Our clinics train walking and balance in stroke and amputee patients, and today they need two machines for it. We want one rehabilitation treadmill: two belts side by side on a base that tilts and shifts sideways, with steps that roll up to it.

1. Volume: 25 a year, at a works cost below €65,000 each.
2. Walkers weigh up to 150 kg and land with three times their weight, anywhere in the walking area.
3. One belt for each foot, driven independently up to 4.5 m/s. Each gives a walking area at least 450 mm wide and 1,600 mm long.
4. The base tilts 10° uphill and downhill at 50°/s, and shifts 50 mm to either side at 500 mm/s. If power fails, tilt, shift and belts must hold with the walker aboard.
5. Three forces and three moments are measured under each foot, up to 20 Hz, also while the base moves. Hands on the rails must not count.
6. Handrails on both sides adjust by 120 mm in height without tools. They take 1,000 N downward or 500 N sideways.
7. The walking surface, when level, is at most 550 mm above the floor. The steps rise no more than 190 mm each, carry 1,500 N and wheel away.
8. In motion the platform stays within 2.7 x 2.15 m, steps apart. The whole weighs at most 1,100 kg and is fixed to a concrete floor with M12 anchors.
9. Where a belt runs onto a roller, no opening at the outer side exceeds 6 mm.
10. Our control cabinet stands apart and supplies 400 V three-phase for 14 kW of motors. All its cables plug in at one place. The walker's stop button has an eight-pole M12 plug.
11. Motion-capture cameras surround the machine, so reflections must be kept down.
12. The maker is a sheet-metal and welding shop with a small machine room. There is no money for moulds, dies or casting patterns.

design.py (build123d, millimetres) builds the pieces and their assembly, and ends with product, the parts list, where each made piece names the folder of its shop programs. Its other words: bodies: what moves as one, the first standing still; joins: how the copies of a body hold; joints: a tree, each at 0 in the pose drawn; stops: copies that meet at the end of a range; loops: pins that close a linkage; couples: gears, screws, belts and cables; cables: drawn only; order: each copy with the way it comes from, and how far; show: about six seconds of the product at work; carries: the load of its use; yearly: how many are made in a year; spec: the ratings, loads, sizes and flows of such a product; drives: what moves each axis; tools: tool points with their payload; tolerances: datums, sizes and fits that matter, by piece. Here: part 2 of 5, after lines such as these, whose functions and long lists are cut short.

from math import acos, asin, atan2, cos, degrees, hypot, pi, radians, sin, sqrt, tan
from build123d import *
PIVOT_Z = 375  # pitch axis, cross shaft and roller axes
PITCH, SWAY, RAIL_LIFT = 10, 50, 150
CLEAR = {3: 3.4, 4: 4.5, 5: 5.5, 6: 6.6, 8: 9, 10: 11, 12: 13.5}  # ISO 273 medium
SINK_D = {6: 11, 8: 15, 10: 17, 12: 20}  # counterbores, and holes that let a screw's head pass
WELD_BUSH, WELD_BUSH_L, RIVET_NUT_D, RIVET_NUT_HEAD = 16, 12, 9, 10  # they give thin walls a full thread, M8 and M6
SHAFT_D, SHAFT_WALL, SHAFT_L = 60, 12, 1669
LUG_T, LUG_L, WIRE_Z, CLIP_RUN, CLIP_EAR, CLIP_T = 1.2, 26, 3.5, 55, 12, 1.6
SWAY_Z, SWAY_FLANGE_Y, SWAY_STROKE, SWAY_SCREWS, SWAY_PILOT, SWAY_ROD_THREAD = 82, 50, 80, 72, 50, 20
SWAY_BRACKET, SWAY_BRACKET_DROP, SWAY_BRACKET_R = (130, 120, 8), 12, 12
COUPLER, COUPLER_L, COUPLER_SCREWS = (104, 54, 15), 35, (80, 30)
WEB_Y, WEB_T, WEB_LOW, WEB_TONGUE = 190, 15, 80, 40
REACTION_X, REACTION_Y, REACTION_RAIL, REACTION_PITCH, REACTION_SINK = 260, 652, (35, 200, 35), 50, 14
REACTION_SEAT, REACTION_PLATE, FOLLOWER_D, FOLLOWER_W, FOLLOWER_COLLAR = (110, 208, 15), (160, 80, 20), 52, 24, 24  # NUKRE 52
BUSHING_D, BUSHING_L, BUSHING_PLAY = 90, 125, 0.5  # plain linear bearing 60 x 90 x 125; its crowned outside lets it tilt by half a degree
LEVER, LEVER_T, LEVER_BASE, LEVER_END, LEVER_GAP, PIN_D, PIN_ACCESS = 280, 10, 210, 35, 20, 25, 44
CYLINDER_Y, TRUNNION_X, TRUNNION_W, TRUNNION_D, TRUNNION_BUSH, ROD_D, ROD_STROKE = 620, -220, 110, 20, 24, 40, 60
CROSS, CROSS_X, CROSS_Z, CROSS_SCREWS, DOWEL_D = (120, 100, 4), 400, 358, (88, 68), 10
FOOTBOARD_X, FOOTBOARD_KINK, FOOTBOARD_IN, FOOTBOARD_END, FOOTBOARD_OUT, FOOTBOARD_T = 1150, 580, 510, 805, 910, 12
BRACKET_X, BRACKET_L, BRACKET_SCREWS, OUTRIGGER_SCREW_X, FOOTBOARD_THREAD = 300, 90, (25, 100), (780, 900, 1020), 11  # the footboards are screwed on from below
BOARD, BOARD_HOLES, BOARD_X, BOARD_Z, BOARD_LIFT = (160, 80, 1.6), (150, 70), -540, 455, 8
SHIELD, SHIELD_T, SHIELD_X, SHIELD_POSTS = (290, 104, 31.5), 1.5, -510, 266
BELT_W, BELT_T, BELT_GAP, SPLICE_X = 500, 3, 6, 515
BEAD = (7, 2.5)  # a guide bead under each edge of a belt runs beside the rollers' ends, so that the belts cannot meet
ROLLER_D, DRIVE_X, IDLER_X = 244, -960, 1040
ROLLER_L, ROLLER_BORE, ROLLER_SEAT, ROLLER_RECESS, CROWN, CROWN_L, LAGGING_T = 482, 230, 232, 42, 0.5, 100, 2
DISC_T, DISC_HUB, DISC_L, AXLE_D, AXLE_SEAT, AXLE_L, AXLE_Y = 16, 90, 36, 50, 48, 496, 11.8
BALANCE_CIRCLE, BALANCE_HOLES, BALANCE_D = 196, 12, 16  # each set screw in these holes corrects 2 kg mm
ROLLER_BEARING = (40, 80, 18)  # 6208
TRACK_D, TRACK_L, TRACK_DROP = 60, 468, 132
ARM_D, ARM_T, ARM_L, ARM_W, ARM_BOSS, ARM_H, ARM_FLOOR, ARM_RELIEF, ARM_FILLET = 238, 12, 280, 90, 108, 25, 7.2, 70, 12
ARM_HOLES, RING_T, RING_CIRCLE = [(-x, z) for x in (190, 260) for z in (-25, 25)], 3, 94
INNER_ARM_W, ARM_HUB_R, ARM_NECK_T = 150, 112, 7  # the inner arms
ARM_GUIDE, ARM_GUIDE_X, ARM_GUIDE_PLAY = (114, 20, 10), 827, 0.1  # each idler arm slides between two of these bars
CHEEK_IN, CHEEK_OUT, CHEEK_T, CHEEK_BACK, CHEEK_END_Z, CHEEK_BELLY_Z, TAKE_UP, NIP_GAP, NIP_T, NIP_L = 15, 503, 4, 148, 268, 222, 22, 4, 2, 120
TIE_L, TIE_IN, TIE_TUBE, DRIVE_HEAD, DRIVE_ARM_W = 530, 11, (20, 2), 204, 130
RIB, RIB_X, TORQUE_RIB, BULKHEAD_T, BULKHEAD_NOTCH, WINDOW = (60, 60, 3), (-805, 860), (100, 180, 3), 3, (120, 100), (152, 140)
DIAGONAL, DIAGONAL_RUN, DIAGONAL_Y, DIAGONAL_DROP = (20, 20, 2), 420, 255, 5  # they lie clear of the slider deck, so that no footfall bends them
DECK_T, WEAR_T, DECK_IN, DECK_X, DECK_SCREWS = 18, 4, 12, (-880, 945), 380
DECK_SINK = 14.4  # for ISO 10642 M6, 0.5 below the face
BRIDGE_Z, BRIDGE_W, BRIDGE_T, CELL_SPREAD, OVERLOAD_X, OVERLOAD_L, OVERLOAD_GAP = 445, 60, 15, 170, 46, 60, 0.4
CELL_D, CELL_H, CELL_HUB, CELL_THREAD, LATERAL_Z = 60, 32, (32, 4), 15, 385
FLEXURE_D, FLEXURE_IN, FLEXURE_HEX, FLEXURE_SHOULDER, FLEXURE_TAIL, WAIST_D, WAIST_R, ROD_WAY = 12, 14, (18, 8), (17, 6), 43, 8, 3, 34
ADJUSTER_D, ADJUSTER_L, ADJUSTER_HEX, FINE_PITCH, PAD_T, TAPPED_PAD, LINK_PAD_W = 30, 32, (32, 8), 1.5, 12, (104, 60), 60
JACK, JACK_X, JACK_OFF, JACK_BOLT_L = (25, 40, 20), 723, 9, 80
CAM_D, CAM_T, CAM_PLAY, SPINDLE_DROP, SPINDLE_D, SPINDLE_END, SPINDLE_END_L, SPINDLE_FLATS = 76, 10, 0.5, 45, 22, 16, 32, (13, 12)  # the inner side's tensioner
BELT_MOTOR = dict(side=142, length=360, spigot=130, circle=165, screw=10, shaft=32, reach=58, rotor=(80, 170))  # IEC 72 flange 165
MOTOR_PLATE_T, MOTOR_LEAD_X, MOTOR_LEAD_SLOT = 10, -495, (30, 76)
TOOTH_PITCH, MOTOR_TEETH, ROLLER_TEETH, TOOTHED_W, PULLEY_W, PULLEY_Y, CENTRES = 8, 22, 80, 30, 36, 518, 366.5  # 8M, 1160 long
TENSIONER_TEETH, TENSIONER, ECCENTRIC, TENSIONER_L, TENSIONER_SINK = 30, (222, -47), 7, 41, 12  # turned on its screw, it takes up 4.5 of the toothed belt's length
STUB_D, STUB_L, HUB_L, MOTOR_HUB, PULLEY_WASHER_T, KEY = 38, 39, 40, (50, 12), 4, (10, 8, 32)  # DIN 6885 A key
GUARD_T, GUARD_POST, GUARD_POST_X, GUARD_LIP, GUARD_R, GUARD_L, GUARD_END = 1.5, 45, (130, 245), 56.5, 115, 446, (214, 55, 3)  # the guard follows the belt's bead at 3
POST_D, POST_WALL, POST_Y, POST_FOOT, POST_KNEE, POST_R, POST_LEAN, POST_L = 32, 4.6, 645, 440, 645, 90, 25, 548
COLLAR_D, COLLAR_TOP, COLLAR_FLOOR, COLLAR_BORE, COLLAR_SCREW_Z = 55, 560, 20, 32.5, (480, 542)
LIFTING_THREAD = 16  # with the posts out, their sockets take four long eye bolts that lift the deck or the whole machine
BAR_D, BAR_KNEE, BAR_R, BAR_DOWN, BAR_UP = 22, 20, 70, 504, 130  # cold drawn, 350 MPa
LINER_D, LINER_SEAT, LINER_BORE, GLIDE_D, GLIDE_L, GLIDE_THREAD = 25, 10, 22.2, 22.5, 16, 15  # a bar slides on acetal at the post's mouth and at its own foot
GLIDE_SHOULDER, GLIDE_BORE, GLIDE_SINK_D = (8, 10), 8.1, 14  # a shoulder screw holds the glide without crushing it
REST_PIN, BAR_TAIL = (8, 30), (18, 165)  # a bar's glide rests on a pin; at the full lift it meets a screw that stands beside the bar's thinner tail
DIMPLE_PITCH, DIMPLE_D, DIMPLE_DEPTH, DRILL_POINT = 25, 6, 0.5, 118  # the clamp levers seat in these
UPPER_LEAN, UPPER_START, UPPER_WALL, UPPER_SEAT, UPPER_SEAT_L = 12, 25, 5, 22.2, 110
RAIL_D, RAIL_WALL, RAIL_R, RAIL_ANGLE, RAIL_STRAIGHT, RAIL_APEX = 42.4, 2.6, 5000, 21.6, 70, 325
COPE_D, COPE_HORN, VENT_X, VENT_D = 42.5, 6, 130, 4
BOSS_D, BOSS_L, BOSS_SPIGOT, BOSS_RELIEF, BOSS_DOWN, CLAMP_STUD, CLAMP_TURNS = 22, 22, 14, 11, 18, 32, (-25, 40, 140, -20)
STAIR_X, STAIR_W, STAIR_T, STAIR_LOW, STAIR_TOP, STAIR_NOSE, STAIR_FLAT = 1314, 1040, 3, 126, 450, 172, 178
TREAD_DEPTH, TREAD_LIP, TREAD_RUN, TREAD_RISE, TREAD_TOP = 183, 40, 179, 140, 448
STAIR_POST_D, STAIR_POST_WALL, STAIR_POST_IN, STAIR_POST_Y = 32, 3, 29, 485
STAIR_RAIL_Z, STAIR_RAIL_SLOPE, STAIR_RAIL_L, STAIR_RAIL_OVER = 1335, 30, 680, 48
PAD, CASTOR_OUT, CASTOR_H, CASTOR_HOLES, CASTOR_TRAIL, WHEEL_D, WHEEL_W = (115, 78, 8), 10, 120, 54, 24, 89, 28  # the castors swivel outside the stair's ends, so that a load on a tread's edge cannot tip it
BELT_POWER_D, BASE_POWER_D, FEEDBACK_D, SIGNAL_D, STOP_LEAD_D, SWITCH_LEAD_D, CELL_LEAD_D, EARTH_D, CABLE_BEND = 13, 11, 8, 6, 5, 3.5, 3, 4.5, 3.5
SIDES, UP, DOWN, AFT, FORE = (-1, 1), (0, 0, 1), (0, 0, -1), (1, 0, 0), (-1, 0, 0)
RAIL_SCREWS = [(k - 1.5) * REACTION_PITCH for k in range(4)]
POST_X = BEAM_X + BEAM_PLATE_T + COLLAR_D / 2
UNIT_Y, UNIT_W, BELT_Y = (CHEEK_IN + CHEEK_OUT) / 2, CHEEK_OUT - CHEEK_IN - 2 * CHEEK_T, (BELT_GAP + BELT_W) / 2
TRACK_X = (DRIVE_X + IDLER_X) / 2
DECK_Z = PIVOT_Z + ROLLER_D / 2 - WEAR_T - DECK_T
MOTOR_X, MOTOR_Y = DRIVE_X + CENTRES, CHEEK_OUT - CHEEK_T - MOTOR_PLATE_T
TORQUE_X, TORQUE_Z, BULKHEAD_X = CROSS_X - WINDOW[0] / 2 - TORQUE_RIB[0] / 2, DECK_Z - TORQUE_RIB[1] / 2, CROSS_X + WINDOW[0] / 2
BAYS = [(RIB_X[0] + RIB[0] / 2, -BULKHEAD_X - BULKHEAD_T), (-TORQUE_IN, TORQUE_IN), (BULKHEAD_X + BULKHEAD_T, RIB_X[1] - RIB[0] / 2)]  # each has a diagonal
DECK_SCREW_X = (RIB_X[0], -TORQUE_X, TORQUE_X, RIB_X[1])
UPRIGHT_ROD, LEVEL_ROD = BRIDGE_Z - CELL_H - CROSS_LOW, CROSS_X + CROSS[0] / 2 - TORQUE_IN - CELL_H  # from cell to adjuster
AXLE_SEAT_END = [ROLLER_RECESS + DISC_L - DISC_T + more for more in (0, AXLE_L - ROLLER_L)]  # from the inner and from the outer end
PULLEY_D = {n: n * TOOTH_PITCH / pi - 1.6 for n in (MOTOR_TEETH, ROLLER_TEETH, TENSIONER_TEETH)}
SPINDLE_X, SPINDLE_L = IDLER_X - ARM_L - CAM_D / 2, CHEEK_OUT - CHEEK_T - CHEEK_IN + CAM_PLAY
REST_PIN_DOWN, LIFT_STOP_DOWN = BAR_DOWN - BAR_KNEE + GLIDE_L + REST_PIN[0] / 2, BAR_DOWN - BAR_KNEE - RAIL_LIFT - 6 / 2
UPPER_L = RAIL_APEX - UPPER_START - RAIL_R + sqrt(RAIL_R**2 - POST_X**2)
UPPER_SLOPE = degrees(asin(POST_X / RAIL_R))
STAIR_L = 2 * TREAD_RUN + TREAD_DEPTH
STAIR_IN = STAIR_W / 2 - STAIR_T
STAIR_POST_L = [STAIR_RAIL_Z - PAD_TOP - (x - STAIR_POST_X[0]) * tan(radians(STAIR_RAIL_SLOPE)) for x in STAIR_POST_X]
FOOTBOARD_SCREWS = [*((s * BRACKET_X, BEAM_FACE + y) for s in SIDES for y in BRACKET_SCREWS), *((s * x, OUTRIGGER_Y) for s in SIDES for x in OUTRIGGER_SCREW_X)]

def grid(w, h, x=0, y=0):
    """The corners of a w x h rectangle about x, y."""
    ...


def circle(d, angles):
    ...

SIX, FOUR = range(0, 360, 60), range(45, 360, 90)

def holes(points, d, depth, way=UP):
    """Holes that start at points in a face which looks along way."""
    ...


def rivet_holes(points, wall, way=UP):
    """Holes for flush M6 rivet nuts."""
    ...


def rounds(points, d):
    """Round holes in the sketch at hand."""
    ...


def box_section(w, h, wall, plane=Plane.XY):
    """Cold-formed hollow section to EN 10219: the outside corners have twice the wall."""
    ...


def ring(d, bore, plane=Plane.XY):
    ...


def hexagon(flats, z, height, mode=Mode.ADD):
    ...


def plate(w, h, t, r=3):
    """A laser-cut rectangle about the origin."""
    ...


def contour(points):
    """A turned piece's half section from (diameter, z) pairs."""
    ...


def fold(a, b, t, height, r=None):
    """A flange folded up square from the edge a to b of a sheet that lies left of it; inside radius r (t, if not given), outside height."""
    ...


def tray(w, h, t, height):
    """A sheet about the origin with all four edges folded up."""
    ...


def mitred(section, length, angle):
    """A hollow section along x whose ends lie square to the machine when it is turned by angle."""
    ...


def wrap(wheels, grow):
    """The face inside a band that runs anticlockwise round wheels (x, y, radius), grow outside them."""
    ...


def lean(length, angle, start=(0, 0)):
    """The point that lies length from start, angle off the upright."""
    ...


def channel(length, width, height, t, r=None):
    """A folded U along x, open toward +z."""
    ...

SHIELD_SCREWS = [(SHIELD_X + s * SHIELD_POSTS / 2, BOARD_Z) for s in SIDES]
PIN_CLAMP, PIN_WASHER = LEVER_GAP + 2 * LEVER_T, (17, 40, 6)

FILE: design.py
PIN_GRIP, PIN_THREAD, PIN_THREAD_L, PIN_HEAD = PIN_CLAMP - 2, 16, 30, (34, 6)  # the shank ends short, so that the nut clamps the fork on the rod end's ball
PIN_OUT = [(PIN_HEAD[0] - 2, -PIN_HEAD[1]), (PIN_HEAD[0], 1 - PIN_HEAD[1]), (PIN_HEAD[0], 0), (PIN_D - 0.04, 0), (PIN_D - 0.04, PIN_GRIP - 0.5), (PIN_D - 1.04, PIN_GRIP),
           (PIN_THREAD, PIN_GRIP), (PIN_THREAD, PIN_GRIP + PIN_THREAD_L - 1.5), (PIN_THREAD - 3, PIN_GRIP + PIN_THREAD_L)]
PIN_RELIEF, PIN_RELIEF_Z, PIN_FLATS = (13, 3), PIN_GRIP + 1.5, 30


def make_lever_pin():
    with BuildPart() as p:
        revolve(contour([(0, PIN_OUT[0][1]), *PIN_OUT, (0, PIN_OUT[-1][1])]))
        extrude(ring(PIN_THREAD + 1, PIN_RELIEF[0], Plane.XY.offset(PIN_RELIEF_Z)), amount=PIN_RELIEF[1], mode=Mode.SUBTRACT)
        with Locations(*((0, s * (PIN_FLATS + 10) / 2, -PIN_HEAD[1] / 2) for s in SIDES)):
            Box(PIN_HEAD[0], 10, PIN_HEAD[1], mode=Mode.SUBTRACT)
    return p.part


def make_footboard():
    """Its y runs outward from the machine's middle."""
    half = [(FOOTBOARD_X, FOOTBOARD_IN), (FOOTBOARD_X, FOOTBOARD_END), (FOOTBOARD_KINK, FOOTBOARD_OUT)]
    with BuildPart() as p:
        with BuildSketch() as s:
            Polygon(*((x, y - FOOTBOARD_IN) for x, y in half), *((-x, y - FOOTBOARD_IN) for x, y in reversed(half)), align=None)
            fillet([v for v in s.vertices() if abs(v.X) > FOOTBOARD_KINK + 1], 8)
            rounds([(k * POST_X, POST_Y - FOOTBOARD_IN) for k in SIDES], COLLAR_D + 3)
        extrude(amount=FOOTBOARD_T)
        holes([(x, y - FOOTBOARD_IN, 0) for x, y in FOOTBOARD_SCREWS], 6, FOOTBOARD_THREAD, DOWN)
    return p.part


def make_amplifier_board():
    with BuildPart() as p:
        with BuildSketch():
            RectangleRounded(*BOARD[:2], 3)
            rounds(grid(*BOARD_HOLES), 3.2)
        extrude(amount=BOARD[2])
    return p.part


def make_amplifier_shield():
    with BuildPart() as p:
        tray(*SHIELD[:2], SHIELD_T, SHIELD[2] - 0.3)
        holes([(SHIELD_X - x, z - BOARD_Z, SHIELD_T) for x, z in SHIELD_SCREWS], CLEAR[4], SHIELD_T)
    return p.part


# ---------------------------------------------------------------- belt units

CHEEK_WINDOWS = [(-135, -20, 110, 130), (135, -20, 110, 130), (610, -10, 160, 120), (MOTOR_X, 0, 148, 148)]
RIB_WINDOW = (76, 112, -7)  # the level cells and their leads go into the torque ribs here


BELT_WHEELS = [(DRIVE_X, 0, ROLLER_D / 2), (TRACK_X, -TRACK_DROP, TRACK_D / 2), (IDLER_X, 0, ROLLER_D / 2)]


def cheek_sketch(outer):
    """A belt frame's side, about the pitch axis. An outer one follows the belt's bead along the whole return run, too closely for a finger."""
    front, rear, top, end, belly = DRIVE_X, DECK_X[1] if outer else IDLER_X - CHEEK_BACK, DECK_Z - PIVOT_Z, CHEEK_END_Z - PIVOT_Z, CHEEK_BELLY_Z - PIVOT_Z
    inside = wrap(BELT_WHEELS, -BEAD[1] - NIP_GAP)
    with BuildSketch() as s:
        if outer:
            Polygon((front, -PIVOT_Z), (rear, -PIVOT_Z), (rear, top), (front, top), align=None)
            add(inside, mode=Mode.INTERSECT)
        else:
            Polygon((front, end), (TRACK_X - 40, belly), (TRACK_X + 40, belly), (rear, end), (rear, top), (front, top), align=None)
        rounds([(DRIVE_X, 0)], ROLLER_D + 2 * NIP_GAP)
        fillet([v for v in s.vertices() if v.X < DRIVE_X + ROLLER_D / 2], 2)
        fillet([v for v in s.vertices() if v.X > rear - 1 and v.Y < 0], 10)
        rounds([(SPINDLE_X, -SPINDLE_DROP)], (SPINDLE_END if outer else SPINDLE_D) + 0.3)
        rounds([(0, 0)], SHAFT_D + 16)
        rounds([(TRACK_X, -TRACK_DROP)], CLEAR[8])
        rounds([(DRIVE_X - x, z) for x, z in ARM_HOLES], CLEAR[10])
        with Locations(*((IDLER_X + x, z) for x, z in ARM_HOLES)):
            SlotCenterToCenter(2 * TAKE_UP, CLEAR[10], mode=Mode.SUBTRACT)
        with Locations(*((k * CROSS_X, CROSS_Z + 2 - PIVOT_Z) for k in SIDES)):
            RectangleRounded(*WINDOW, 10, mode=Mode.SUBTRACT)
        with Locations(*((k * TORQUE_X, RIB_WINDOW[2]) for k in SIDES)):
            RectangleRounded(*RIB_WINDOW[:2], 10, mode=Mode.SUBTRACT)
        for x, z, w, h in CHEEK_WINDOWS:
            with Locations((x, z)):
                RectangleRounded(w, h, 12, mode=Mode.SUBTRACT)
        if outer:
            with Locations((MOTOR_LEAD_X, 0)):
                SlotOverall(*MOTOR_LEAD_SLOT[::-1], rotation=90, mode=Mode.SUBTRACT)
    return s.sketch


def make_outer_cheek():
    with BuildPart() as p:
        extrude(cheek_sketch(True), amount=CHEEK_T)
    return p.part


def make_inner_cheek():
    with BuildPart() as p:
        extrude(cheek_sketch(False), amount=CHEEK_T)
    return p.part


def deck_rivet_holes(section):
    rivet_holes([(0, BELT_Y - UNIT_Y + s * DECK_SCREWS / 2, section[1] / 2) for s in SIDES], section[2])


def make_rib():
    with BuildPart() as p:
        extrude(box_section(*RIB, Plane.XZ), amount=UNIT_W / 2, both=True)
        deck_rivet_holes(RIB)
    return p.part


def make_torque_rib():
    """Two of these closed sections keep a belt frame from twisting on its three upright cells."""
    with BuildPart() as p:
        extrude(box_section(*TORQUE_RIB, Plane.XZ), amount=UNIT_W / 2, both=True)
        deck_rivet_holes(TORQUE_RIB)
        for k in SIDES:
            holes([(k * TORQUE_RIB[0] / 2, 0, CROSS_Z - TORQUE_Z)], ROD_WAY, TORQUE_RIB[2], (k, 0, 0))
    return p.part


def bulkhead(notched):
    with BuildPart() as p:
        with BuildSketch():
            Rectangle(UNIT_W, TORQUE_RIB[1])
            if notched:  # room for spanners at the fore-aft link's adjuster
                with Locations((0, -TORQUE_RIB[1] / 2)):
                    RectangleRounded(BULKHEAD_NOTCH[0], 2 * BULKHEAD_NOTCH[1], 25, mode=Mode.SUBTRACT)
        extrude(amount=BULKHEAD_T)
    return p.part


def make_front_bulkhead():
    return bulkhead(False)


def make_rear_bulkhead():
    return bulkhead(True)


def make_bridge():
    """It spans a cross tube from torque rib to bulkhead. An upright cell hangs under it, with an overload screw close before and behind."""
    with BuildPart() as p:
        plate(WINDOW[0], BRIDGE_W, BRIDGE_T)
        holes([(0, 0, BRIDGE_T)], CLEAR[12], BRIDGE_T)
        holes([(s * OVERLOAD_X, 0, BRIDGE_T) for s in SIDES], 10, BRIDGE_T)
    return p.part


def make_link_pad():
    """It stands inside a torque rib, and carries a lateral cell."""
    with BuildPart() as p:
        plate(LINK_PAD_W, TORQUE_RIB[0] - 2 * TORQUE_RIB[2], PAD_T)
        holes([(0, 0, PAD_T)], CLEAR[12], PAD_T)
    return p.part


def make_thrust_pad():
    """It spans the rear torque rib's wall, and carries the fore-aft cell. Its x is up."""
    with BuildPart() as p:
        plate(TORQUE_RIB[1] - 4 * TORQUE_RIB[2], LINK_PAD_W, PAD_T)
        holes([(CROSS_Z - TORQUE_Z, 0, PAD_T)], CLEAR[12], PAD_T)
    return p.part


DIAGONALS = [(hypot(b - a, DIAGONAL_RUN), degrees(atan2(DIAGONAL_RUN, b - a))) for a, b in BAYS]  # length and angle


def diagonal(bay):
    with BuildPart() as p:
        mitred(DIAGONAL, *DIAGONALS[bay])
        holes([(0, DIAGONAL[0] / 2, 0)], VENT_D, DIAGONAL[2], (0, 1, 0))  # vent for welding
    return p.part


def make_front_diagonal():
    return diagonal(0)


def make_middle_diagonal():
    return diagonal(1)


def make_rear_diagonal():
    return diagonal(2)


def make_motor_plate():
    """About the motor's axis. It lines the outer cheek from the front bulkhead to the front rib and the drive arm's screws."""
    rear, rib, nose, slot = (x - MOTOR_X for x in (BAYS[0][1], BAYS[0][0], BAYS[0][0] - 10, MOTOR_LEAD_X - MOTOR_LEAD_SLOT[0] / 2))
    top, low, side, step = DECK_Z - PIVOT_Z, DECK_Z - TORQUE_RIB[1] - PIVOT_Z, MOTOR_LEAD_SLOT[1] / 2, DECK_Z - RIB[1] - 1 - PIVOT_Z
    with BuildPart() as p:
        with BuildSketch():
            Polygon((nose, -step), (low, low), (rear, low), (rear, -side), (slot, -side), (slot, side), (rear, side), (rear, top), (rib, top), (rib, step), (nose, step), align=None)
            rounds([(0, 0)], BELT_MOTOR["spigot"] + 0.4)
            rounds(circle(BELT_MOTOR["circle"], FOUR) + [(-x - CENTRES, z) for x, z in ARM_HOLES], CLEAR[10])
        extrude(amount=MOTOR_PLATE_T)
    return p.part


def make_tie_tube():
    with BuildPart() as p:
        extrude(ring(TIE_TUBE[0], TIE_TUBE[0] - 2 * TIE_TUBE[1]), amount=UNIT_W)
    return p.part


def make_jack_block():
    """It stands on the outer cheek, and its bolt pushes the idler arm back."""
    with BuildPart() as p:
        plate(*JACK, 2)
        holes([(JACK[0] / 2, 0, JACK_OFF)], 8, JACK[0], AFT)
    return p.part


def make_arm_guide():
    """It is welded to a cheek along its back and across both ends, set on a gauge from the deck's seat. Its bare edge holds an idler arm level, with the tie nuts slack too."""
    with BuildPart() as p:
        plate(*ARM_GUIDE, 2)
    return p.part


SPINDLE_TIP = SPINDLE_L + SPINDLE_END_L
SPINDLE_INNER = [(SPINDLE_END - 4, -CAM_T), (SPINDLE_END - 0.1, 2 - CAM_T), (SPINDLE_END - 0.1, 0), (SPINDLE_D, 0)]  # the cam is welded in the chamfer
SPINDLE_OUTER = [(SPINDLE_END - 3, SPINDLE_TIP), (SPINDLE_END, SPINDLE_TIP - 1.5), (SPINDLE_END, SPINDLE_L), (SPINDLE_D - 1, SPINDLE_L), (SPINDLE_D, SPINDLE_L - 0.5)]


def make_tension_spindle():
    """From its cam's face. It crosses the belt frame, so that a spanner outside tensions the belt's inner side; its nut locks it to the outer cheek."""
    flats, long = SPINDLE_FLATS
    with BuildPart() as p:
        revolve(contour([(0, -CAM_T), *SPINDLE_INNER, *SPINDLE_OUTER[::-1], (0, SPINDLE_TIP)]))
        with Locations(*((0, s * (flats + 10) / 2, SPINDLE_TIP - long / 2) for s in SIDES)):
            Box(SPINDLE_D, 10, long, mode=Mode.SUBTRACT)
    return p.part


def make_tension_cam():
    """About its spindle. Half a turn pushes the inner idler arm through its whole take-up."""
    with BuildPart() as p:
        with BuildSketch():
            with Locations((TAKE_UP, 0)):
                Circle(CAM_D / 2)
            rounds([(0, 0)], SPINDLE_END)
        extrude(amount=CAM_T)
    return p.part


def make_nip_plate():
    """It moves with the idler arm, overlaps the cheek's end, and closes the side of the nip between belt and idler."""
    r, tail = ROLLER_D / 2 - NIP_GAP - 1, ARM_W / 2 - 1
    sag = NIP_L * (TRACK_DROP + TRACK_D / 2 - ROLLER_D / 2) / (IDLER_X - TRACK_X)
    with BuildPart() as p:
        with BuildSketch() as s:
            Polygon((0, r), (-NIP_L, r), (-NIP_L, tail), (-ARM_L, tail), (-ARM_L, -tail), (-NIP_L, -tail), (-NIP_L, -r - sag), (0, -r), align=None)
            rounds([(0, 0)], ARM_BOSS + 4)
            fillet(s.vertices(), 4)
            rounds(ARM_HOLES, CLEAR[10])
        extrude(amount=NIP_T)
    return p.part


ARM_RECESS, RING_SCREW_DEPTH = 2, 14


def arm_outline(head, width):
    with BuildSketch() as s:
        Circle(head / 2)
        Rectangle(ARM_L, width, align=(Align.MAX, Align.CENTER))
        fillet([v for v in s.vertices() if abs(abs(v.Y) - width / 2) < 0.1 and v.X < -1], ARM_FILLET)
    return s.sketch


def bearing_seat(floor):
    """floor is where the recess under the bearing ends."""
    d = ROLLER_BEARING[1]
    revolve(contour([(0, floor), (ARM_RELIEF, floor), (ARM_RELIEF, ARM_FLOOR), (d, ARM_FLOOR), (d, ARM_H - 0.5), (d + 1, ARM_H), (0, ARM_H)]), mode=Mode.SUBTRACT)


def bearing_boss(floor):
    Cylinder(ARM_BOSS / 2, ARM_H, align=(Align.CENTER, Align.CENTER, Align.MIN))
    bearing_seat(floor)


def make_roller_arm():
    """The inner arm of either roller. It is thick inside the roller's hollow end, and thin only in the groove where the tube's rim runs."""
    rim = ROLLER_D + 2 * NIP_GAP
    with BuildPart() as p:
        extrude(arm_outline(INNER_ARM_W, INNER_ARM_W), amount=ARM_H)
        revolve(contour([(2 * ARM_HUB_R, ARM_H), (2 * ARM_HUB_R, ARM_NECK_T), (rim, ARM_NECK_T), (rim, ARM_T), (3 * ARM_L, ARM_T), (3 * ARM_L, ARM_H)]), mode=Mode.SUBTRACT)
        bearing_seat(ARM_FLOOR - ARM_RECESS)
        holes([(*q, ARM_T) for q in ARM_HOLES], 10, ARM_T)
    return p.part


def make_idler_arm():
    with BuildPart() as p:
        extrude(arm_outline(ARM_D, ARM_W), amount=ARM_T - NIP_T)
        bearing_boss(ARM_FLOOR - ARM_RECESS)
        holes([(*q, ARM_H) for q in circle(RING_CIRCLE, FOUR)], 5, RING_SCREW_DEPTH)
        holes([(*q, ARM_T) for q in ARM_HOLES], CLEAR[10], ARM_T)
    return p.part


def make_drive_arm():
    """The belt guard slides on over its head."""
    with BuildPart() as p:
        extrude(arm_outline(DRIVE_HEAD, DRIVE_ARM_W), amount=ARM_T)
        bearing_boss(0)
        holes([(*q, ARM_H) for q in circle(RING_CIRCLE, FOUR)], 5, RING_SCREW_DEPTH)
        holes([(*q, ARM_T) for q in ARM_HOLES + [(-TENSIONER[0] - ECCENTRIC, s * TENSIONER[1]) for s in SIDES]], 10, ARM_T)
        holes([(-x, 0, ARM_T) for x in GUARD_POST_X], 6, ARM_T)
    return p.part


def make_bearing_ring():
    with BuildPart() as p:
        with BuildSketch():
            Circle(ARM_BOSS / 2)
            rounds([(0, 0)], ARM_RELIEF)
            rounds(circle(RING_CIRCLE, FOUR), CLEAR[5])
        extrude(amount=RING_T)
    return p.part


DRIVE_TUBE_D = ROLLER_D - 2 * LAGGING_T
TUBE_END = [(ROLLER_SEAT + 2, 0), (ROLLER_SEAT, 1), (ROLLER_SEAT, ROLLER_RECESS), (ROLLER_BORE, ROLLER_RECESS)]


def crowned(d):
    return [(d - 2 * CROWN, 0), (d, CROWN_L), (d, ROLLER_L - CROWN_L), (d - 2 * CROWN, ROLLER_L)]


def roller_tube(d):
    with BuildPart() as p:
        revolve(contour(crowned(d) + [(bore, ROLLER_L - z) for bore, z in TUBE_END] + TUBE_END[::-1]))
    return p.part


def make_roller_tube():
    return roller_tube(ROLLER_D)


def make_drive_tube():
    return roller_tube(DRIVE_TUBE_D)


# The outer disc, which takes the torque, is shrunk on the bare shaft. When it is cold, the tube and then the inner disc slide on, and are bonded.
DISC_D, AXLE_SHRINK_SEAT, AXLE_BOND_SEAT = ROLLER_SEAT - 0.04, AXLE_SEAT + 0.09, AXLE_SEAT - 0.03
DISC_OUT = [(DISC_D - 1, 0), (DISC_D, 0.5), (DISC_D, DISC_T - 0.5), (DISC_D - 1, DISC_T), (DISC_HUB, DISC_T), (DISC_HUB, DISC_L - 1), (DISC_HUB - 2, DISC_L)]
DISC_IN = [(AXLE_SEAT, 0), (AXLE_SEAT, DISC_L - 0.5), (AXLE_SEAT + 1, DISC_L)]


def make_roller_disc():
    """A finished roller is balanced in both discs to ISO 21940 G 2.5, which leaves 1.1 kg mm, or 2 N at full speed."""
    with BuildPart() as p:
        revolve(contour(DISC_OUT + DISC_IN[::-1]))
        holes([(*q, 0) for q in circle(BALANCE_CIRCLE, range(0, 360, 360 // BALANCE_HOLES))], BALANCE_D, DISC_T, DOWN)
    return p.part


AXLE_JOURNAL = ROLLER_BEARING[0] + 0.008  # the middle of k5
INNER_END, OUTER_END = ([(AXLE_JOURNAL - 2, 0), (AXLE_JOURNAL, 1), (AXLE_JOURNAL, ROLLER_BEARING[2]), (seat - 1, ROLLER_BEARING[2]),
                         (seat, ROLLER_BEARING[2] + 1), (seat, z), (AXLE_D, z)] for seat, z in zip((AXLE_BOND_SEAT, AXLE_SHRINK_SEAT), AXLE_SEAT_END))
AXLE_STUB = [(STUB_D - 2.04, -STUB_L), (STUB_D - 0.04, 1 - STUB_L), (STUB_D - 0.04, 0)]
KEY_DEPTH, STUB_THREAD = 5, 22


def make_idler_shaft():
    with BuildPart() as p:
        revolve(contour([(0, 0), *INNER_END, *((d, AXLE_L - z) for d, z in OUTER_END[::-1]), (0, AXLE_L)]))
    return p.part


def make_drive_shaft():
    with BuildPart() as p:
        revolve(contour([(0, 0), *INNER_END, *((d, AXLE_L - z) for d, z in (AXLE_STUB + OUTER_END[1:])[::-1]), (0, AXLE_L + STUB_L)]))
        with BuildSketch(Plane((STUB_D / 2 - KEY_DEPTH, 0, AXLE_L + STUB_L / 2), x_dir=UP, z_dir=AFT)):
            SlotOverall(KEY[2], KEY[0])
        extrude(amount=KEY_DEPTH, mode=Mode.SUBTRACT)
        holes([(0, 0, AXLE_L + STUB_L)], 10, STUB_THREAD)
    return p.part


def make_pulley_washer():
    with BuildPart() as p:
        extrude(ring(AXLE_D, CLEAR[10]), amount=PULLEY_WASHER_T)
    return p.part


ROD_RELIEF, ADJUSTER_RELIEF, ADJUSTER_BORE = (9.4, 3), (27.6, 3), FLEXURE_D + 0.2


def rod_tail(length):
    """From the waist to the tip: the shoulder that the adjuster bears on, and the shank through it."""
    (d, t), tip = FLEXURE_SHOULDER, length + FLEXURE_TAIL
    return [(d, length - t), (d, length), (FLEXURE_D, length), (FLEXURE_D, tip - 1), (FLEXURE_D - 2, tip)]


def flexure_rod(length):
    """From the cell's face, on which its hexagon is tightened. Its long waist is over 150 times softer sideways than along."""
    (d, t), ends = ROD_RELIEF, (FLEXURE_HEX[1], length - FLEXURE_SHOULDER[1])
    with BuildPart() as p:
        revolve(contour([(0, -FLEXURE_IN), (FLEXURE_D - 2, -FLEXURE_IN), (FLEXURE_D, 1 - FLEXURE_IN), (FLEXURE_D, -t), (d, -t), (d, 0), (FLEXURE_SHOULDER[0], 0),
                         *rod_tail(length), (0, length + FLEXURE_TAIL)]))
        hexagon(FLEXURE_HEX[0], 0, FLEXURE_HEX[1])
        with BuildSketch(Plane.XZ):
            with Locations((WAIST_D / 2 + FLEXURE_D / 2, sum(ends) / 2)):
                RectangleRounded(FLEXURE_D, ends[1] - ends[0], WAIST_R)
        revolve(mode=Mode.SUBTRACT)
    return p.part


def make_flexure_rod():
    return flexure_rod(UPRIGHT_ROD)


def make_long_flexure_rod():
    return flexure_rod(LEVEL_ROD)


def make_adjuster():
    """A threaded bush between a flexure rod's shoulder and its nut. Turning it levels and aligns the belt unit, and leaves the rod untwisted."""
    (d, t), neck = ADJUSTER_RELIEF, ADJUSTER_L - ADJUSTER_HEX[1]
    with BuildPart() as p:
        revolve(contour([(0, 0), (ADJUSTER_D - 2, 0), (ADJUSTER_D, 1), (ADJUSTER_D, neck - t), (d, neck - t), (d, neck), (0, neck)]))
        hexagon(ADJUSTER_HEX[0], neck, ADJUSTER_HEX[1])
        holes([(0, 0, ADJUSTER_L)], ADJUSTER_BORE, ADJUSTER_L)
    return p.part


DECK_HOLES = [(x, s * DECK_SCREWS / 2) for s in SIDES for x in DECK_SCREW_X[::s]]


def deck_sheet(outer, t):
    """About the belt's middle; outer is the edge that lies away from the other belt."""
    with BuildSketch() as s:
        with Locations((sum(DECK_X) / 2, (DECK_IN + outer) / 2 - BELT_Y)):
            RectangleRounded(DECK_X[1] - DECK_X[0], outer - DECK_IN, 10)
    extrude(s.sketch, amount=t)


def make_slider_deck():
    with BuildPart() as p:
        deck_sheet(CHEEK_OUT, DECK_T)
        holes([(*q, DECK_T) for q in DECK_HOLES], CLEAR[6], DECK_T)
    return p.part


def make_wear_sheet():
    """The belt slides on it, with a bead beside each of its edges. It is waxed in service."""
    with BuildPart() as p:
        deck_sheet(2 * BELT_Y - DECK_IN, WEAR_T)
        with Locations(*((*q, WEAR_T) for q in DECK_HOLES)):
            CounterSinkHole(CLEAR[6] / 2, DECK_SINK / 2, counter_sink_angle=90)
    return p.part


def make_belt_guard():
    """About the drive roller's axis. It closes the side of the nip as well. It is open at the rear, so that it draws out forward from behind the side beam."""
    y = GUARD_R - GUARD_T
    with BuildPart() as p:
        with BuildSketch():
            with BuildLine():
                Polyline((0, -GUARD_R), (0, -y), (GUARD_L, -y), (GUARD_L, y), (0, y), (0, GUARD_R))
                ThreePointArc((0, GUARD_R), (-GUARD_R, 0), (0, -GUARD_R))
            make_face()
            rounds([(post, 0) for post in GUARD_POST_X], CLEAR[6])
        extrude(amount=GUARD_T)
        fold((GUARD_T, -y), (GUARD_L, -y), GUARD_T, GUARD_LIP)
        fold((GUARD_L, y), (GUARD_T, y), GUARD_T, GUARD_LIP)
    return p.part


def make_guard_end():
    """It stands on the cheek and closes the guard's rear."""
    with BuildPart() as p:
        with BuildSketch():
            RectangleRounded(*GUARD_END[:2], 2)
        extrude(amount=GUARD_END[2])
    return p.part

def make_guard_rim():
    """The rolled band that closes the guard's round end."""
    with BuildPart() as p:
        with BuildSketch(Plane.YZ):
            with Locations((GUARD_R, 0)):
                Rectangle(GUARD_T, GUARD_LIP, align=Align.MIN)
        revolve(revolution_arc=180)
    return p.part


# ---------------------------------------------------------------- handrails

COLLAR_L = COLLAR_TOP - POST_FOOT + COLLAR_FLOOR
COLLAR_OUT = [(COLLAR_D, 0), (COLLAR_D, COLLAR_L - 2), (COLLAR_D - 4, COLLAR_L)]
COLLAR_IN = [(COLLAR_BORE + 2, COLLAR_L), (COLLAR_BORE, COLLAR_L - 1), (COLLAR_BORE, COLLAR_FLOOR), (LIFTING_THREAD, COLLAR_FLOOR), (LIFTING_THREAD, 0)]


def make_post_socket():
    with BuildPart() as p:
        revolve(contour(COLLAR_OUT + COLLAR_IN))
        holes([(COLLAR_D / 2, 0, z - POST_FOOT + COLLAR_FLOOR) for z in COLLAR_SCREW_Z], 8, COLLAR_D / 2, AFT)
    return p.part


def down_the_post(length):
    """From a post's foot to the place on its axis that lies length below its mouth; z points up the post."""
    x, z = lean(POST_L - length, POST_LEAN, (0, POST_KNEE - POST_FOOT))
    return Pos(x, 0, z) * Rot(0, POST_LEAN, 0)


def make_lower_post():
    knee, mouth = (0, POST_KNEE - POST_FOOT), Plane(down_the_post(0))
    with BuildPart() as p:
        with BuildLine(Plane.XZ) as path:
            FilletPolyline((0, 0), knee, lean(POST_L, POST_LEAN, knee), radius=POST_R)
        sweep(ring(POST_D, POST_D - 2 * POST_WALL), path=path.line)
        holes([mouth.origin], LINER_D, LINER_SEAT, mouth.z_dir)
        holes([mouth.from_local_coords((-POST_D / 2, 0, -BOSS_DOWN))], BOSS_SPIGOT, POST_D / 2, -mouth.x_dir)
        holes([mouth.from_local_coords((0, POST_D / 2, -LIFT_STOP_DOWN))], 6, POST_D / 2, mouth.y_dir)
        holes([mouth.from_local_coords((0, POST_D / 2, -REST_PIN_DOWN))], REST_PIN[0], POST_D, mouth.y_dir)
    return p.part


LINER_OUT = [(LINER_D - 0.92, 0.5 - LINER_SEAT), (LINER_D + 0.08, 1 - LINER_SEAT), (LINER_D + 0.08, 0), (POST_D, 0), (POST_D, 2)]
GLIDE_OUT = [(GLIDE_D - 3, -GLIDE_L), (GLIDE_D, 1.5 - GLIDE_L), (GLIDE_D, 0)]


def make_post_liner():
    with BuildPart() as p:
        revolve(contour([*LINER_OUT, (LINER_BORE, LINER_OUT[-1][1]), (LINER_BORE, LINER_OUT[0][1])]))
    return p.part


def make_bar_glide():
    with BuildPart() as p:
        revolve(contour([*GLIDE_OUT, (GLIDE_BORE, 0), (GLIDE_BORE, -GLIDE_SHOULDER[1]), (GLIDE_SINK_D, -GLIDE_SHOULDER[1]), (GLIDE_SINK_D, -GLIDE_L)]))
    return p.part


BOSS_OUT = [(BOSS_SPIGOT - 0.2, -3), (BOSS_SPIGOT - 0.2, 0), (BOSS_D, 0), (BOSS_D, BOSS_L - 1), (BOSS_D - 2, BOSS_L)]


def make_clamp_boss():
    with BuildPart() as p:
        revolve(contour([*BOSS_OUT, (10, BOSS_L), (10, BOSS_RELIEF + 0.2), (CLEAR[10], BOSS_RELIEF), (CLEAR[10], BOSS_OUT[0][1])]))  # the thread keeps clear of the weld
    return p.part


POINT_SLOPE = tan(radians(DRILL_POINT / 2))
DIMPLE_TIP = DIMPLE_DEPTH + DIMPLE_D / 2 / POINT_SLOPE
POINT_DEPTH = DIMPLE_TIP - 1 / POINT_SLOPE  # a clamp lever's point ends in a flat 2 across


DIMPLES = [(-BAR_D / 2, 0, -BAR_KNEE - BOSS_DOWN - lift) for lift in range(0, RAIL_LIFT + 1, DIMPLE_PITCH)]  # one for each height of the handrail
TAIL_OUT = [(BAR_TAIL[0], -BAR_DOWN), (BAR_TAIL[0], BAR_TAIL[1] - BAR_DOWN), (BAR_D, BAR_TAIL[1] - BAR_DOWN + 8)]


def make_slide_bar():
    """About its knee, its long leg toward -z."""
    with BuildPart() as dimple:
        revolve(contour([(0, -DIMPLE_TIP), (DIMPLE_D, -DIMPLE_DEPTH), (DIMPLE_D, 1), (0, 1)]))
    with BuildPart() as p:
        with BuildLine(Plane.XZ) as path:
            FilletPolyline((0, -BAR_DOWN), (0, 0), lean(BAR_UP, UPPER_LEAN - POST_LEAN), radius=BAR_R)
        with BuildSketch(Plane.XY.offset(-BAR_DOWN)):
            Circle(BAR_D / 2)
        sweep(path=path.line)
        for spot in DIMPLES:
            add(dimple.part.moved(Location(Plane(spot, z_dir=FORE))), mode=Mode.SUBTRACT)
        revolve(contour([*TAIL_OUT, (BAR_D + 2, TAIL_OUT[-1][1]), (BAR_D + 2, -BAR_DOWN)]), mode=Mode.SUBTRACT)
        holes([(0, 0, -BAR_DOWN)], 6, GLIDE_THREAD, DOWN)
    return p.part


def coped(d, wall, length, slope, seat=None):
    """A tube along x, its far end notched for a rail whose axis crosses at length and leans by slope from z toward +x."""
    u, w = lean(1, slope)
    with BuildPart() as p:
        extrude(ring(d, d - 2 * wall, Plane.YZ), amount=length + d)
        with BuildSketch(Plane((length, 0, 0), x_dir=(w, 0, -u), z_dir=(u, 0, w))):
            Circle(COPE_D / 2)
            with Locations((COPE_HORN - RAIL_D / 2, 0)):
                Rectangle(4 * d, 4 * d, align=(Align.MIN, Align.CENTER))
        extrude(amount=2 * d, both=True, mode=Mode.SUBTRACT)
        holes([(VENT_X, 0, d / 2)], VENT_D, d / 2)  # vent for welding
        if seat:
            holes([(0, 0, 0)], *seat, FORE)
    return p.part


def make_upper_post():
    return coped(POST_D, UPPER_WALL, UPPER_L, UPPER_SLOPE, (UPPER_SEAT, UPPER_SEAT_L))


RAIL_ARC_END = lean(RAIL_R, RAIL_ANGLE / 2, (0, -RAIL_R))
RAIL_END = lean(RAIL_STRAIGHT, 90 + RAIL_ANGLE / 2, RAIL_ARC_END)


def make_handrail():
    """About its apex."""
    (a, b), (c, d), (u, w) = RAIL_ARC_END, RAIL_END, lean(1, 90 - RAIL_ANGLE / 2)
    with BuildPart() as p:
        with BuildLine(Plane.XZ) as path:
            Line((-c, d), (-a, b))
            ThreePointArc((-a, b), (0, 0), (a, b))
            Line((a, b), (c, d))
        sweep(ring(RAIL_D, RAIL_D - 2 * RAIL_WALL, Plane((-c, 0, d), z_dir=(u, 0, w))), path=path.line)
    return p.part


# ---------------------------------------------------------------- stair

def make_stair_cheek():
    with BuildPart() as p:
        with BuildSketch() as s:
            Polygon((0, 0), (STAIR_L, 0), (STAIR_L, STAIR_NOSE - STAIR_LOW), (STAIR_FLAT, STAIR_TOP - STAIR_LOW), (0, STAIR_TOP - STAIR_LOW), align=None)
            fillet(s.vertices(), 4)
        extrude(amount=STAIR_T)
    return p.part


def make_middle_tread():
    with BuildPart() as p:
        channel(2 * STAIR_IN, TREAD_DEPTH, TREAD_LIP, STAIR_T)
    return p.part


def make_end_tread():
    with BuildPart() as p:
        channel(2 * STAIR_IN, TREAD_DEPTH, TREAD_LIP, STAIR_T)
        holes([(s * STAIR_POST_Y, STAIR_POST_IN - TREAD_DEPTH / 2, STAIR_T) for s in SIDES], STAIR_POST_D + 0.3, STAIR_T)
    return p.part


def make_castor_pad():
    """About its castor. It runs on toward +x, under a stair post."""
    with BuildPart() as p:
        with BuildSketch():
            with Locations(((PAD[0] - CASTOR_HOLES - 16) / 2, 0)):
                RectangleRounded(*PAD[:2], 3)
        extrude(amount=PAD[2])
        holes([(*q, PAD[2]) for q in grid(CASTOR_HOLES, CASTOR_HOLES)], 6, PAD[2])
    return p.part


def make_long_stair_post():
    return coped(STAIR_POST_D, STAIR_POST_WALL, STAIR_POST_L[0], STAIR_RAIL_SLOPE)


def make_short_stair_post():
    return coped(STAIR_POST_D, STAIR_POST_WALL, STAIR_POST_L[1], STAIR_RAIL_SLOPE)


def make_stair_rail():
    with BuildPart() as p:
        extrude(ring(RAIL_D, RAIL_D - 2 * RAIL_WALL), amount=STAIR_RAIL_L)
    return p.part


# ---------------------------------------------------------------- bought parts

HEX_KEY = {3: 2.5, 4: 3, 5: 4, 6: 5, 8: 6, 10: 8, 12: 10, 16: 14}
HEAD_D = {3: 5.5, 4: 7, 5: 8.5, 6: 10, 8: 13, 10: 16, 12: 18, 16: 24, 20: 30}
BUTTON_HEAD = {4: (7.6, 2.2), 5: (9.5, 2.75), 6: (10.5, 3.3), 8: (14, 4.4), 10: (17.5, 5.5)}
BOLT_HEAD = {6: 4, 8: 5.3}
THIN_NUT = {8: 4, 10: 5, 12: 6, 16: 8, 20: 10}
THREAD_PITCH = {3: 0.5, 4: 0.7, 5: 0.8, 6: 1, 8: 1.25, 10: 1.5, 12: 1.75, 16: 2}


def screw(d, length, head, key, depth):
    """A shank to -length under a turned head, with a hexagon socket."""
    top = head[-1][1]
    with BuildPart() as p:
        revolve(contour([(0, -length), (d - 1, -length), (d, 0.5 - length), *head, (0, top)]))
        hexagon(key, top, -depth, Mode.SUBTRACT)
    return p.part


def make_cap_screw(d, length):
    return screw(d, length, [(d, 0), (HEAD_D[d], 0), (HEAD_D[d], 0.9 * d), (HEAD_D[d] - 0.2 * d, d)], HEX_KEY[d], 0.55 * d)


def make_button_screw(d, length):
    across, high = BUTTON_HEAD[d]
    return screw(d, length, [(d, 0), (across, 0), (across, 0.15 * high), (0.8 * across, 0.65 * high), (0.5 * across, high)], 0.6 * d, 0.6 * high)


def make_countersunk_screw(d, length):
    return screw(d, length, [(d, -0.62 * d), (2.24 * d, 0)], 0.64 * d, 0.4 * d)


def make_set_screw(d, length):
    return screw(d, length, [(d, 0)], d / 2, d / 2)


def make_hex_bolt(d, length):
    with BuildPart() as p:
        revolve(contour([(0, -length), (d - 1, -length), (d, 0.5 - length), (d, 0), (0, 0)]))
        hexagon(HEAD_D[d], 0, BOLT_HEAD[d])
    return p.part


def make_nut(d, height, flats=None):
    with BuildPart() as p:
        hexagon(flats or HEAD_D[d], 0, height)
        Hole(d / 2)
    return p.part


def make_slotted_nut():
    """KM6."""
    with BuildPart() as p:
        revolve(contour([(ADJUSTER_D, 0), (38, 0), (45, 2), (45, 7), (ADJUSTER_D, 7)]))
        with PolarLocations(22.5, 4):
            Box(4, 5, 20, mode=Mode.SUBTRACT)
    return p.part


def make_dowel(d, length):
    with BuildPart() as p:
        revolve(contour([(0, 0), (0.8 * d, 0), (d, 0.1 * d), (d, length - 0.1 * d), (0.8 * d, length), (0, length)]))
    return p.part


def make_threaded_rod(d, length):
    with BuildPart() as p:
        revolve(contour([(0, -length), (d - 1, -length), (d, 0.5 - length), (d, 0), (0, 0)]))
    return p.part


RIVET_NUT_THREAD = (-5.5, -13)


def make_rivet_nut():
    """M6, as set in a 3 mm wall, from its flush head."""
    d, (near, far) = RIVET_NUT_D, RIVET_NUT_THREAD
    with BuildPart() as p:
        revolve(contour([(7, 0), (RIVET_NUT_HEAD, 0), (d, -0.5), (d, -3), (12, -3), (12, -5), (d, -5), (d, far), (6, far), (6, near), (7, near)]))
    return p.part


def make_ring_lug():
    """Its barrel points toward +x."""
    with BuildPart() as p:
        with BuildSketch():
            Circle(7)
            Rectangle(LUG_L, 5, align=(Align.MIN, Align.CENTER))
            rounds([(0, 0)], 8.4)
        extrude(amount=LUG_T)
        with BuildSketch(Plane.YZ.offset(LUG_L)):
            with Locations((0, WIRE_Z)):
                Circle(3.2)
        extrude(amount=-12)
    return p.part


def make_cable_clip():
    """The wire runs along x; its ear lies toward +y."""
    with BuildPart() as p:
        with BuildSketch(Plane.YZ):
            Rectangle(CLIP_EAR + 8, CLIP_T, align=Align.MIN)
            with Locations((0, WIRE_Z)):
                Circle(WIRE_Z - 0.2)
            rounds([(0, WIRE_Z)], EARTH_D)
        extrude(amount=7.5, both=True)
        holes([(0, CLIP_EAR, CLIP_T)], 8.4, CLIP_T)
    return p.part


def make_washer(bore, d, t):
    with BuildPart() as p:
        extrude(ring(d, bore), amount=t)
    return p.part


def make_spacer(d, flats, length, stud):
    """Hexagon spacer, male below and female above."""
    with BuildPart() as p:
        hexagon(flats, 0, length)
        Cylinder(d / 2, stud, align=(Align.CENTER, Align.CENTER, Align.MAX))
        holes([(0, 0, length)], d, min(length - 1.5, 2.5 * d))
    return p.part


def bearing_race(bore, d, width, gap):
    """The line along which a bearing's two rings part."""
    mid = bore + 0.3 * (d - bore) + gap
    return [(mid, 0), (mid, 0.3 * width - gap / 2), (mid + 0.2 * (d - bore), 0.3 * width - gap / 2), (mid + 0.2 * (d - bore), 0.7 * width + gap / 2), (mid, 0.7 * width + gap / 2), (mid, width)]


def make_inner_ring(bore, d, width):
    with BuildPart() as p:
        revolve(contour([(bore, width), (bore, 0), *bearing_race(bore, d, width, 0)]))
    return p.part


def make_outer_ring(bore, d, width):
    race, land = bearing_race(bore, d, width, 0.08), d - 0.32 * (d - bore)
    with BuildPart() as p:  # with balls and seals, which stand back from its faces
        revolve(contour([(d, width), (d, 0), (land, 0), (land, 0.6), (race[0][0], 0.6), *race[1:-1], (race[0][0], width - 0.6), (land, width - 0.6), (land, width)]))
    return p.part


def make_linear_bushing():
    ends, crown, mid = BUSHING_D - 1.2, BUSHING_D - 0.03, BUSHING_L / 2
    with BuildPart() as p:
        revolve(contour([(SHAFT_D + 0.04, 0), (ends, 0), (crown, mid - 5), (crown, mid + 5), (ends, BUSHING_L), (SHAFT_D + 0.04, BUSHING_L)]))
        for z in (11.5, BUSHING_L - 14.65):
            extrude(ring(BUSHING_D, BUSHING_D - 3.5, Plane.XY.offset(z)), amount=3.15, mode=Mode.SUBTRACT)
    return p.part


def make_reaction_rail():
    w, length, high = REACTION_RAIL
    with BuildPart() as p:
        Box(w, length, high, align=(Align.CENTER, Align.CENTER, Align.MIN))
        with Locations(*((0, y, high) for y in RAIL_SCREWS)):
            CounterBoreHole(CLEAR[12] / 2, SINK_D[12] / 2, REACTION_SINK)
    return p.part


FOLLOWER_THREAD, FOLLOWER_FACE = (18, 40.5), 1.5


def follower_race(gap):
    """The line along which a cam follower's ring parts from its stud, from the stud's shoulder down."""
    top, foot = -FOLLOWER_FACE, -FOLLOWER_FACE - FOLLOWER_W
    return [(31 + gap, top), (31 + gap, top - 4 - gap / 2), (25 + gap, top - 4 - gap / 2), (25 + gap, foot + 4 + gap / 2), (31 + gap, foot + 4 + gap / 2), (31 + gap, foot)]


def make_follower_stud():
    """From its shoulder. Its collar is 1 out of centre, so that turning it takes the play out and presses the ring on the rail; drawn centred."""
    near, far = FOLLOWER_THREAD
    with BuildPart() as p:
        revolve(contour([(0, far), (20, far), (20, near), (FOLLOWER_COLLAR, near), (FOLLOWER_COLLAR, 0), (31, 0), *follower_race(0)[1:], (0, -FOLLOWER_FACE - FOLLOWER_W)]))
        hexagon(10, far, -6, Mode.SUBTRACT)
    return p.part


def make_follower_ring():
    race = follower_race(0.08)
    with BuildPart() as p:  # its crown is left off
        revolve(contour([*race, (FOLLOWER_D - 2, race[-1][1]), (FOLLOWER_D, race[-1][1] + 1), (FOLLOWER_D, race[0][1] - 1), (FOLLOWER_D - 2, race[0][1])]))
    return p.part


def rotor_line(m, gap):
    d, length = m["rotor"]
    return [(0, -length - 70 - gap), (m["shaft"] + gap, -length - 70 - gap), (m["shaft"] + gap, -length - 45 - gap), (d + 20 * gap, -length - 45 - gap), (d + 20 * gap, -45 + gap), (m["shaft"] + gap, -45 + gap), (m["shaft"] + gap, m["reach"]), (0, m["reach"])]


def servo_body(side, plane, length):
    """A servo motor's square body with its corners taken off."""
    with BuildSketch(plane) as s:
        Rectangle(side, side)
        chamfer(s.vertices(), 0.26 * side)
    extrude(s.sketch, amount=length)


def plug(point, way):
    """A motor's connector, whose cable leaves point along way."""
    with Locations(Plane(point, z_dir=way)):
        Cylinder(13, 45, align=(Align.CENTER, Align.CENTER, Align.MAX))


BELT_PLUGS = [(MOTOR_LEAD_X - MOTOR_X, s * 20, -255) for s in SIDES]  # power and feedback


def make_motor_case(m):
    """Flange face at z = 0, shaft toward +z."""
    with BuildPart() as p:
        with BuildSketch():
            RectangleRounded(m["side"], m["side"], 10)
            rounds(circle(m["circle"], FOUR), m["screw"])
        extrude(amount=-14)
        servo_body(m["side"], Plane.XY.offset(-14), 54 - m["length"])
        with Locations((0, 0, -m["length"])):
            Cylinder(0.4 * m["side"], 40, align=(Align.CENTER, Align.CENTER, Align.MIN))
        Cylinder(m["spigot"] / 2, 3.5, align=(Align.CENTER, Align.CENTER, Align.MIN))
        for x, y, z in BELT_PLUGS:  # each is angled, and stands on a foot
            plug((x, y, z), UP)
            with Locations((x - 12, y, z - 32)):
                Box(44, 24, 24)
        revolve(contour(rotor_line(m, 0.06)), mode=Mode.SUBTRACT)
    return p.part


MOTOR_KEY_Z = 38


def make_motor_rotor(m):
    with BuildPart() as p:
        revolve(contour(rotor_line(m, 0)))
        with BuildSketch(Plane((m["shaft"] / 2 - KEY_DEPTH, 0, MOTOR_KEY_Z), x_dir=UP, z_dir=AFT)):
            SlotOverall(KEY[2], KEY[0])
        extrude(amount=KEY_DEPTH, mode=Mode.SUBTRACT)
    return p.part


def make_key():
    with BuildPart() as p:
        with BuildSketch():
            SlotOverall(KEY[2], KEY[0])
        extrude(amount=KEY[1])
    return p.part


def pulley_teeth(teeth, z, width):
    with BuildSketch(Plane.XY.offset(z)) as s:
        with PolarLocations(PULLEY_D[teeth] / 2 - 0.8, teeth):
            Circle(2.6)
    extrude(s.sketch, amount=width, mode=Mode.SUBTRACT)


def keyed_bore(d, z, length):
    with BuildSketch(Plane.XY.offset(z)) as s:
        Circle(d / 2)
        Rectangle(d / 2 + 3.3, KEY[0], align=(Align.MIN, Align.CENTER))
    extrude(s.sketch, amount=length, mode=Mode.SUBTRACT)


def make_motor_pulley():
    d, (hub, long) = PULLEY_D[MOTOR_TEETH], MOTOR_HUB
    with BuildPart() as p:
        revolve(contour([(0, -long), (hub, -long), (hub, 0), (d + 10, 0), (d + 10, 2), (d, 2), (d, PULLEY_W - 2), (d + 10, PULLEY_W - 2), (d + 10, PULLEY_W), (0, PULLEY_W)]))
        pulley_teeth(MOTOR_TEETH, 2, PULLEY_W - 4)
        keyed_bore(BELT_MOTOR["shaft"], -long, PULLEY_W + long)
        holes([(0, hub / 2, -long / 2)], 6, hub / 2, (0, 1, 0))
    return p.part


def make_roller_pulley():
    """From the end of its hub, which bears on the roller bearing."""
    d, z = PULLEY_D[ROLLER_TEETH], PULLEY_Y - AXLE_Y - AXLE_L
    with BuildPart() as p:
        revolve(contour([(0, 0), (AXLE_D, 0), (AXLE_D, 4), (64, 4), (64, z + 10), (d - 24, z + 10), (d - 24, z), (d, z), (d, z + PULLEY_W), (d - 24, z + PULLEY_W), (d - 24, z + 22), (64, z + 22), (64, HUB_L), (0, HUB_L)]))
        pulley_teeth(ROLLER_TEETH, z, PULLEY_W)
        keyed_bore(STUB_D, 0, HUB_L)
    return p.part


def tensioner_race(gap):
    """From the drive arm's face."""
    return [(d, z + PULLEY_Y - CHEEK_OUT - ARM_T) for d, z in bearing_race(35, 62, PULLEY_W, gap)]


def make_tensioner_hub():
    race = tensioner_race(0)
    with BuildPart() as p:
        revolve(contour([(0, 0), (race[0][0], 0), *race[1:-1], (race[0][0], TENSIONER_L), (0, TENSIONER_L)]))
        with Locations((ECCENTRIC, 0, TENSIONER_L)):
            CounterBoreHole(CLEAR[10] / 2, SINK_D[10] / 2, TENSIONER_SINK)
        with BuildSketch(Plane((-ECCENTRIC - 3, 0, TENSIONER_L))):  # a key turns it here
            RegularPolygon(4, 6, major_radius=False)
        extrude(amount=-8, mode=Mode.SUBTRACT)
    return p.part


def make_tensioner_pulley():
    race, d = tensioner_race(0.08), PULLEY_D[TENSIONER_TEETH]
    with BuildPart() as p:
        revolve(contour([*race, (d, race[-1][1]), (d, race[0][1])]))
        pulley_teeth(TENSIONER_TEETH, race[0][1], PULLEY_W)
    return p.part


def make_lagging():
    with BuildPart() as p:
        revolve(contour(crowned(ROLLER_D) + crowned(DRIVE_TUBE_D)[::-1]))
    return p.part


def make_toothed_belt():
    wheels = [(0, 0, PULLEY_D[ROLLER_TEETH] / 2), (*TENSIONER, PULLEY_D[TENSIONER_TEETH] / 2), (CENTRES, 0, PULLEY_D[MOTOR_TEETH] / 2)]
    with BuildPart() as p:  # its teeth are left off
        extrude(wrap(wheels, 2.4), amount=TOOTHED_W)
        extrude(wrap(wheels, 0), amount=TOOTHED_W, mode=Mode.SUBTRACT)
    return p.part


def make_walking_belt():
    with BuildPart() as p:
        extrude(wrap(BELT_WHEELS, BELT_T), amount=BELT_W)
        extrude(wrap(BELT_WHEELS, -BEAD[1]), amount=BELT_W, mode=Mode.SUBTRACT)
        extrude(Pos(0, 0, BEAD[0]) * wrap(BELT_WHEELS, 0), amount=BELT_W - 2 * BEAD[0], mode=Mode.SUBTRACT)
        with Locations((SPLICE_X, ROLLER_D / 2 + BELT_T, BELT_W / 2)):
            Box(8, 2, BELT_W, mode=Mode.SUBTRACT)  # the splice
    return p.part


def track_axle_line(gap):
    h = UNIT_W / 2
    half = [(20 + gap, h), (20 + gap, h - 10 + gap), (32 + gap, h - 10 + gap), (32 + gap, h - 22 - gap), (20 + gap, h - 22 - gap)]
    return [(0, h), *half, *((d, -z) for d, z in half[::-1]), (0, -h)]


def make_tracking_axle():
    with BuildPart() as p:
        revolve(contour(track_axle_line(0)))
        for s in SIDES:
            holes([(0, 0, s * UNIT_W / 2)], 8, 15, (0, 0, s))
    return p.part


def make_tracking_roller():
    with BuildPart() as p:
        Cylinder(TRACK_D / 2, TRACK_L)
        Cylinder(TRACK_D / 2 - 3, UNIT_W - 60, mode=Mode.SUBTRACT)
        revolve(contour(track_axle_line(0.06)), mode=Mode.SUBTRACT)
    return p.part


def make_load_cell():
    """From the face that stands on the belt frame; its lead leaves toward +x."""
    d, t = CELL_HUB
    with BuildPart() as p:
        revolve(contour([(0, 0), (d, 0), (d, t), (CELL_D, t), (CELL_D, CELL_H - 5), (CELL_D - 4, CELL_H - 3), (24, CELL_H - 3), (24, CELL_H), (0, CELL_H)]))
        with Locations(Plane((CELL_D / 2, 0, CELL_THREAD), z_dir=AFT)):
            Cylinder(5, 8)
        holes([(0, 0, CELL_H)], 12, CELL_THREAD)
        holes([(0, 0, 0)], 12, CELL_THREAD, DOWN)
    return p.part


SWAY_PLUGS = [(-92, 28, z) for z in (-500, -545)]  # power and feedback
SWAY_ROD_END = WEB_Y - COUPLER_L - SWAY_FLANGE_Y


def make_sway_case():
    """From its flange, the rod toward +z."""
    with BuildPart() as p:
        for side, near, far in ((95, 0, -300), (110, -300, -366), (130, -366, -380)):
            with BuildSketch(Plane.XY.offset(near)):
                RectangleRounded(side, side, 6)
            extrude(amount=far - near)
        servo_body(130, Plane.XY.offset(-380), -210)
        revolve(contour([(0, -630), (104, -630), (104, -590), (0, -590)]))
        Cylinder(SWAY_PILOT / 2, SWAY_BRACKET[2], align=(Align.CENTER, Align.CENTER, Align.MIN))
        for point in SWAY_PLUGS:
            plug(point, FORE)
        holes([(0, 0, -20)], 60.06, 60 + 2 * SWAY_STROKE)
        holes([(0, 0, SWAY_BRACKET[2])], ROD_D + 0.06, 30)
        holes([(*q, 0) for q in grid(SWAY_SCREWS, SWAY_SCREWS)], 10, 20)
    return p.part


def make_sway_rod():
    piston, d, tip = -20 - SWAY_STROKE, SWAY_ROD_THREAD, SWAY_ROD_END + SWAY_ROD_THREAD
    with BuildPart() as p:
        revolve(contour([(0, piston - 60), (60, piston - 60), (60, piston), (ROD_D, piston), (ROD_D, SWAY_ROD_END), (d, SWAY_ROD_END), (d, tip), (0, tip)]))
    return p.part
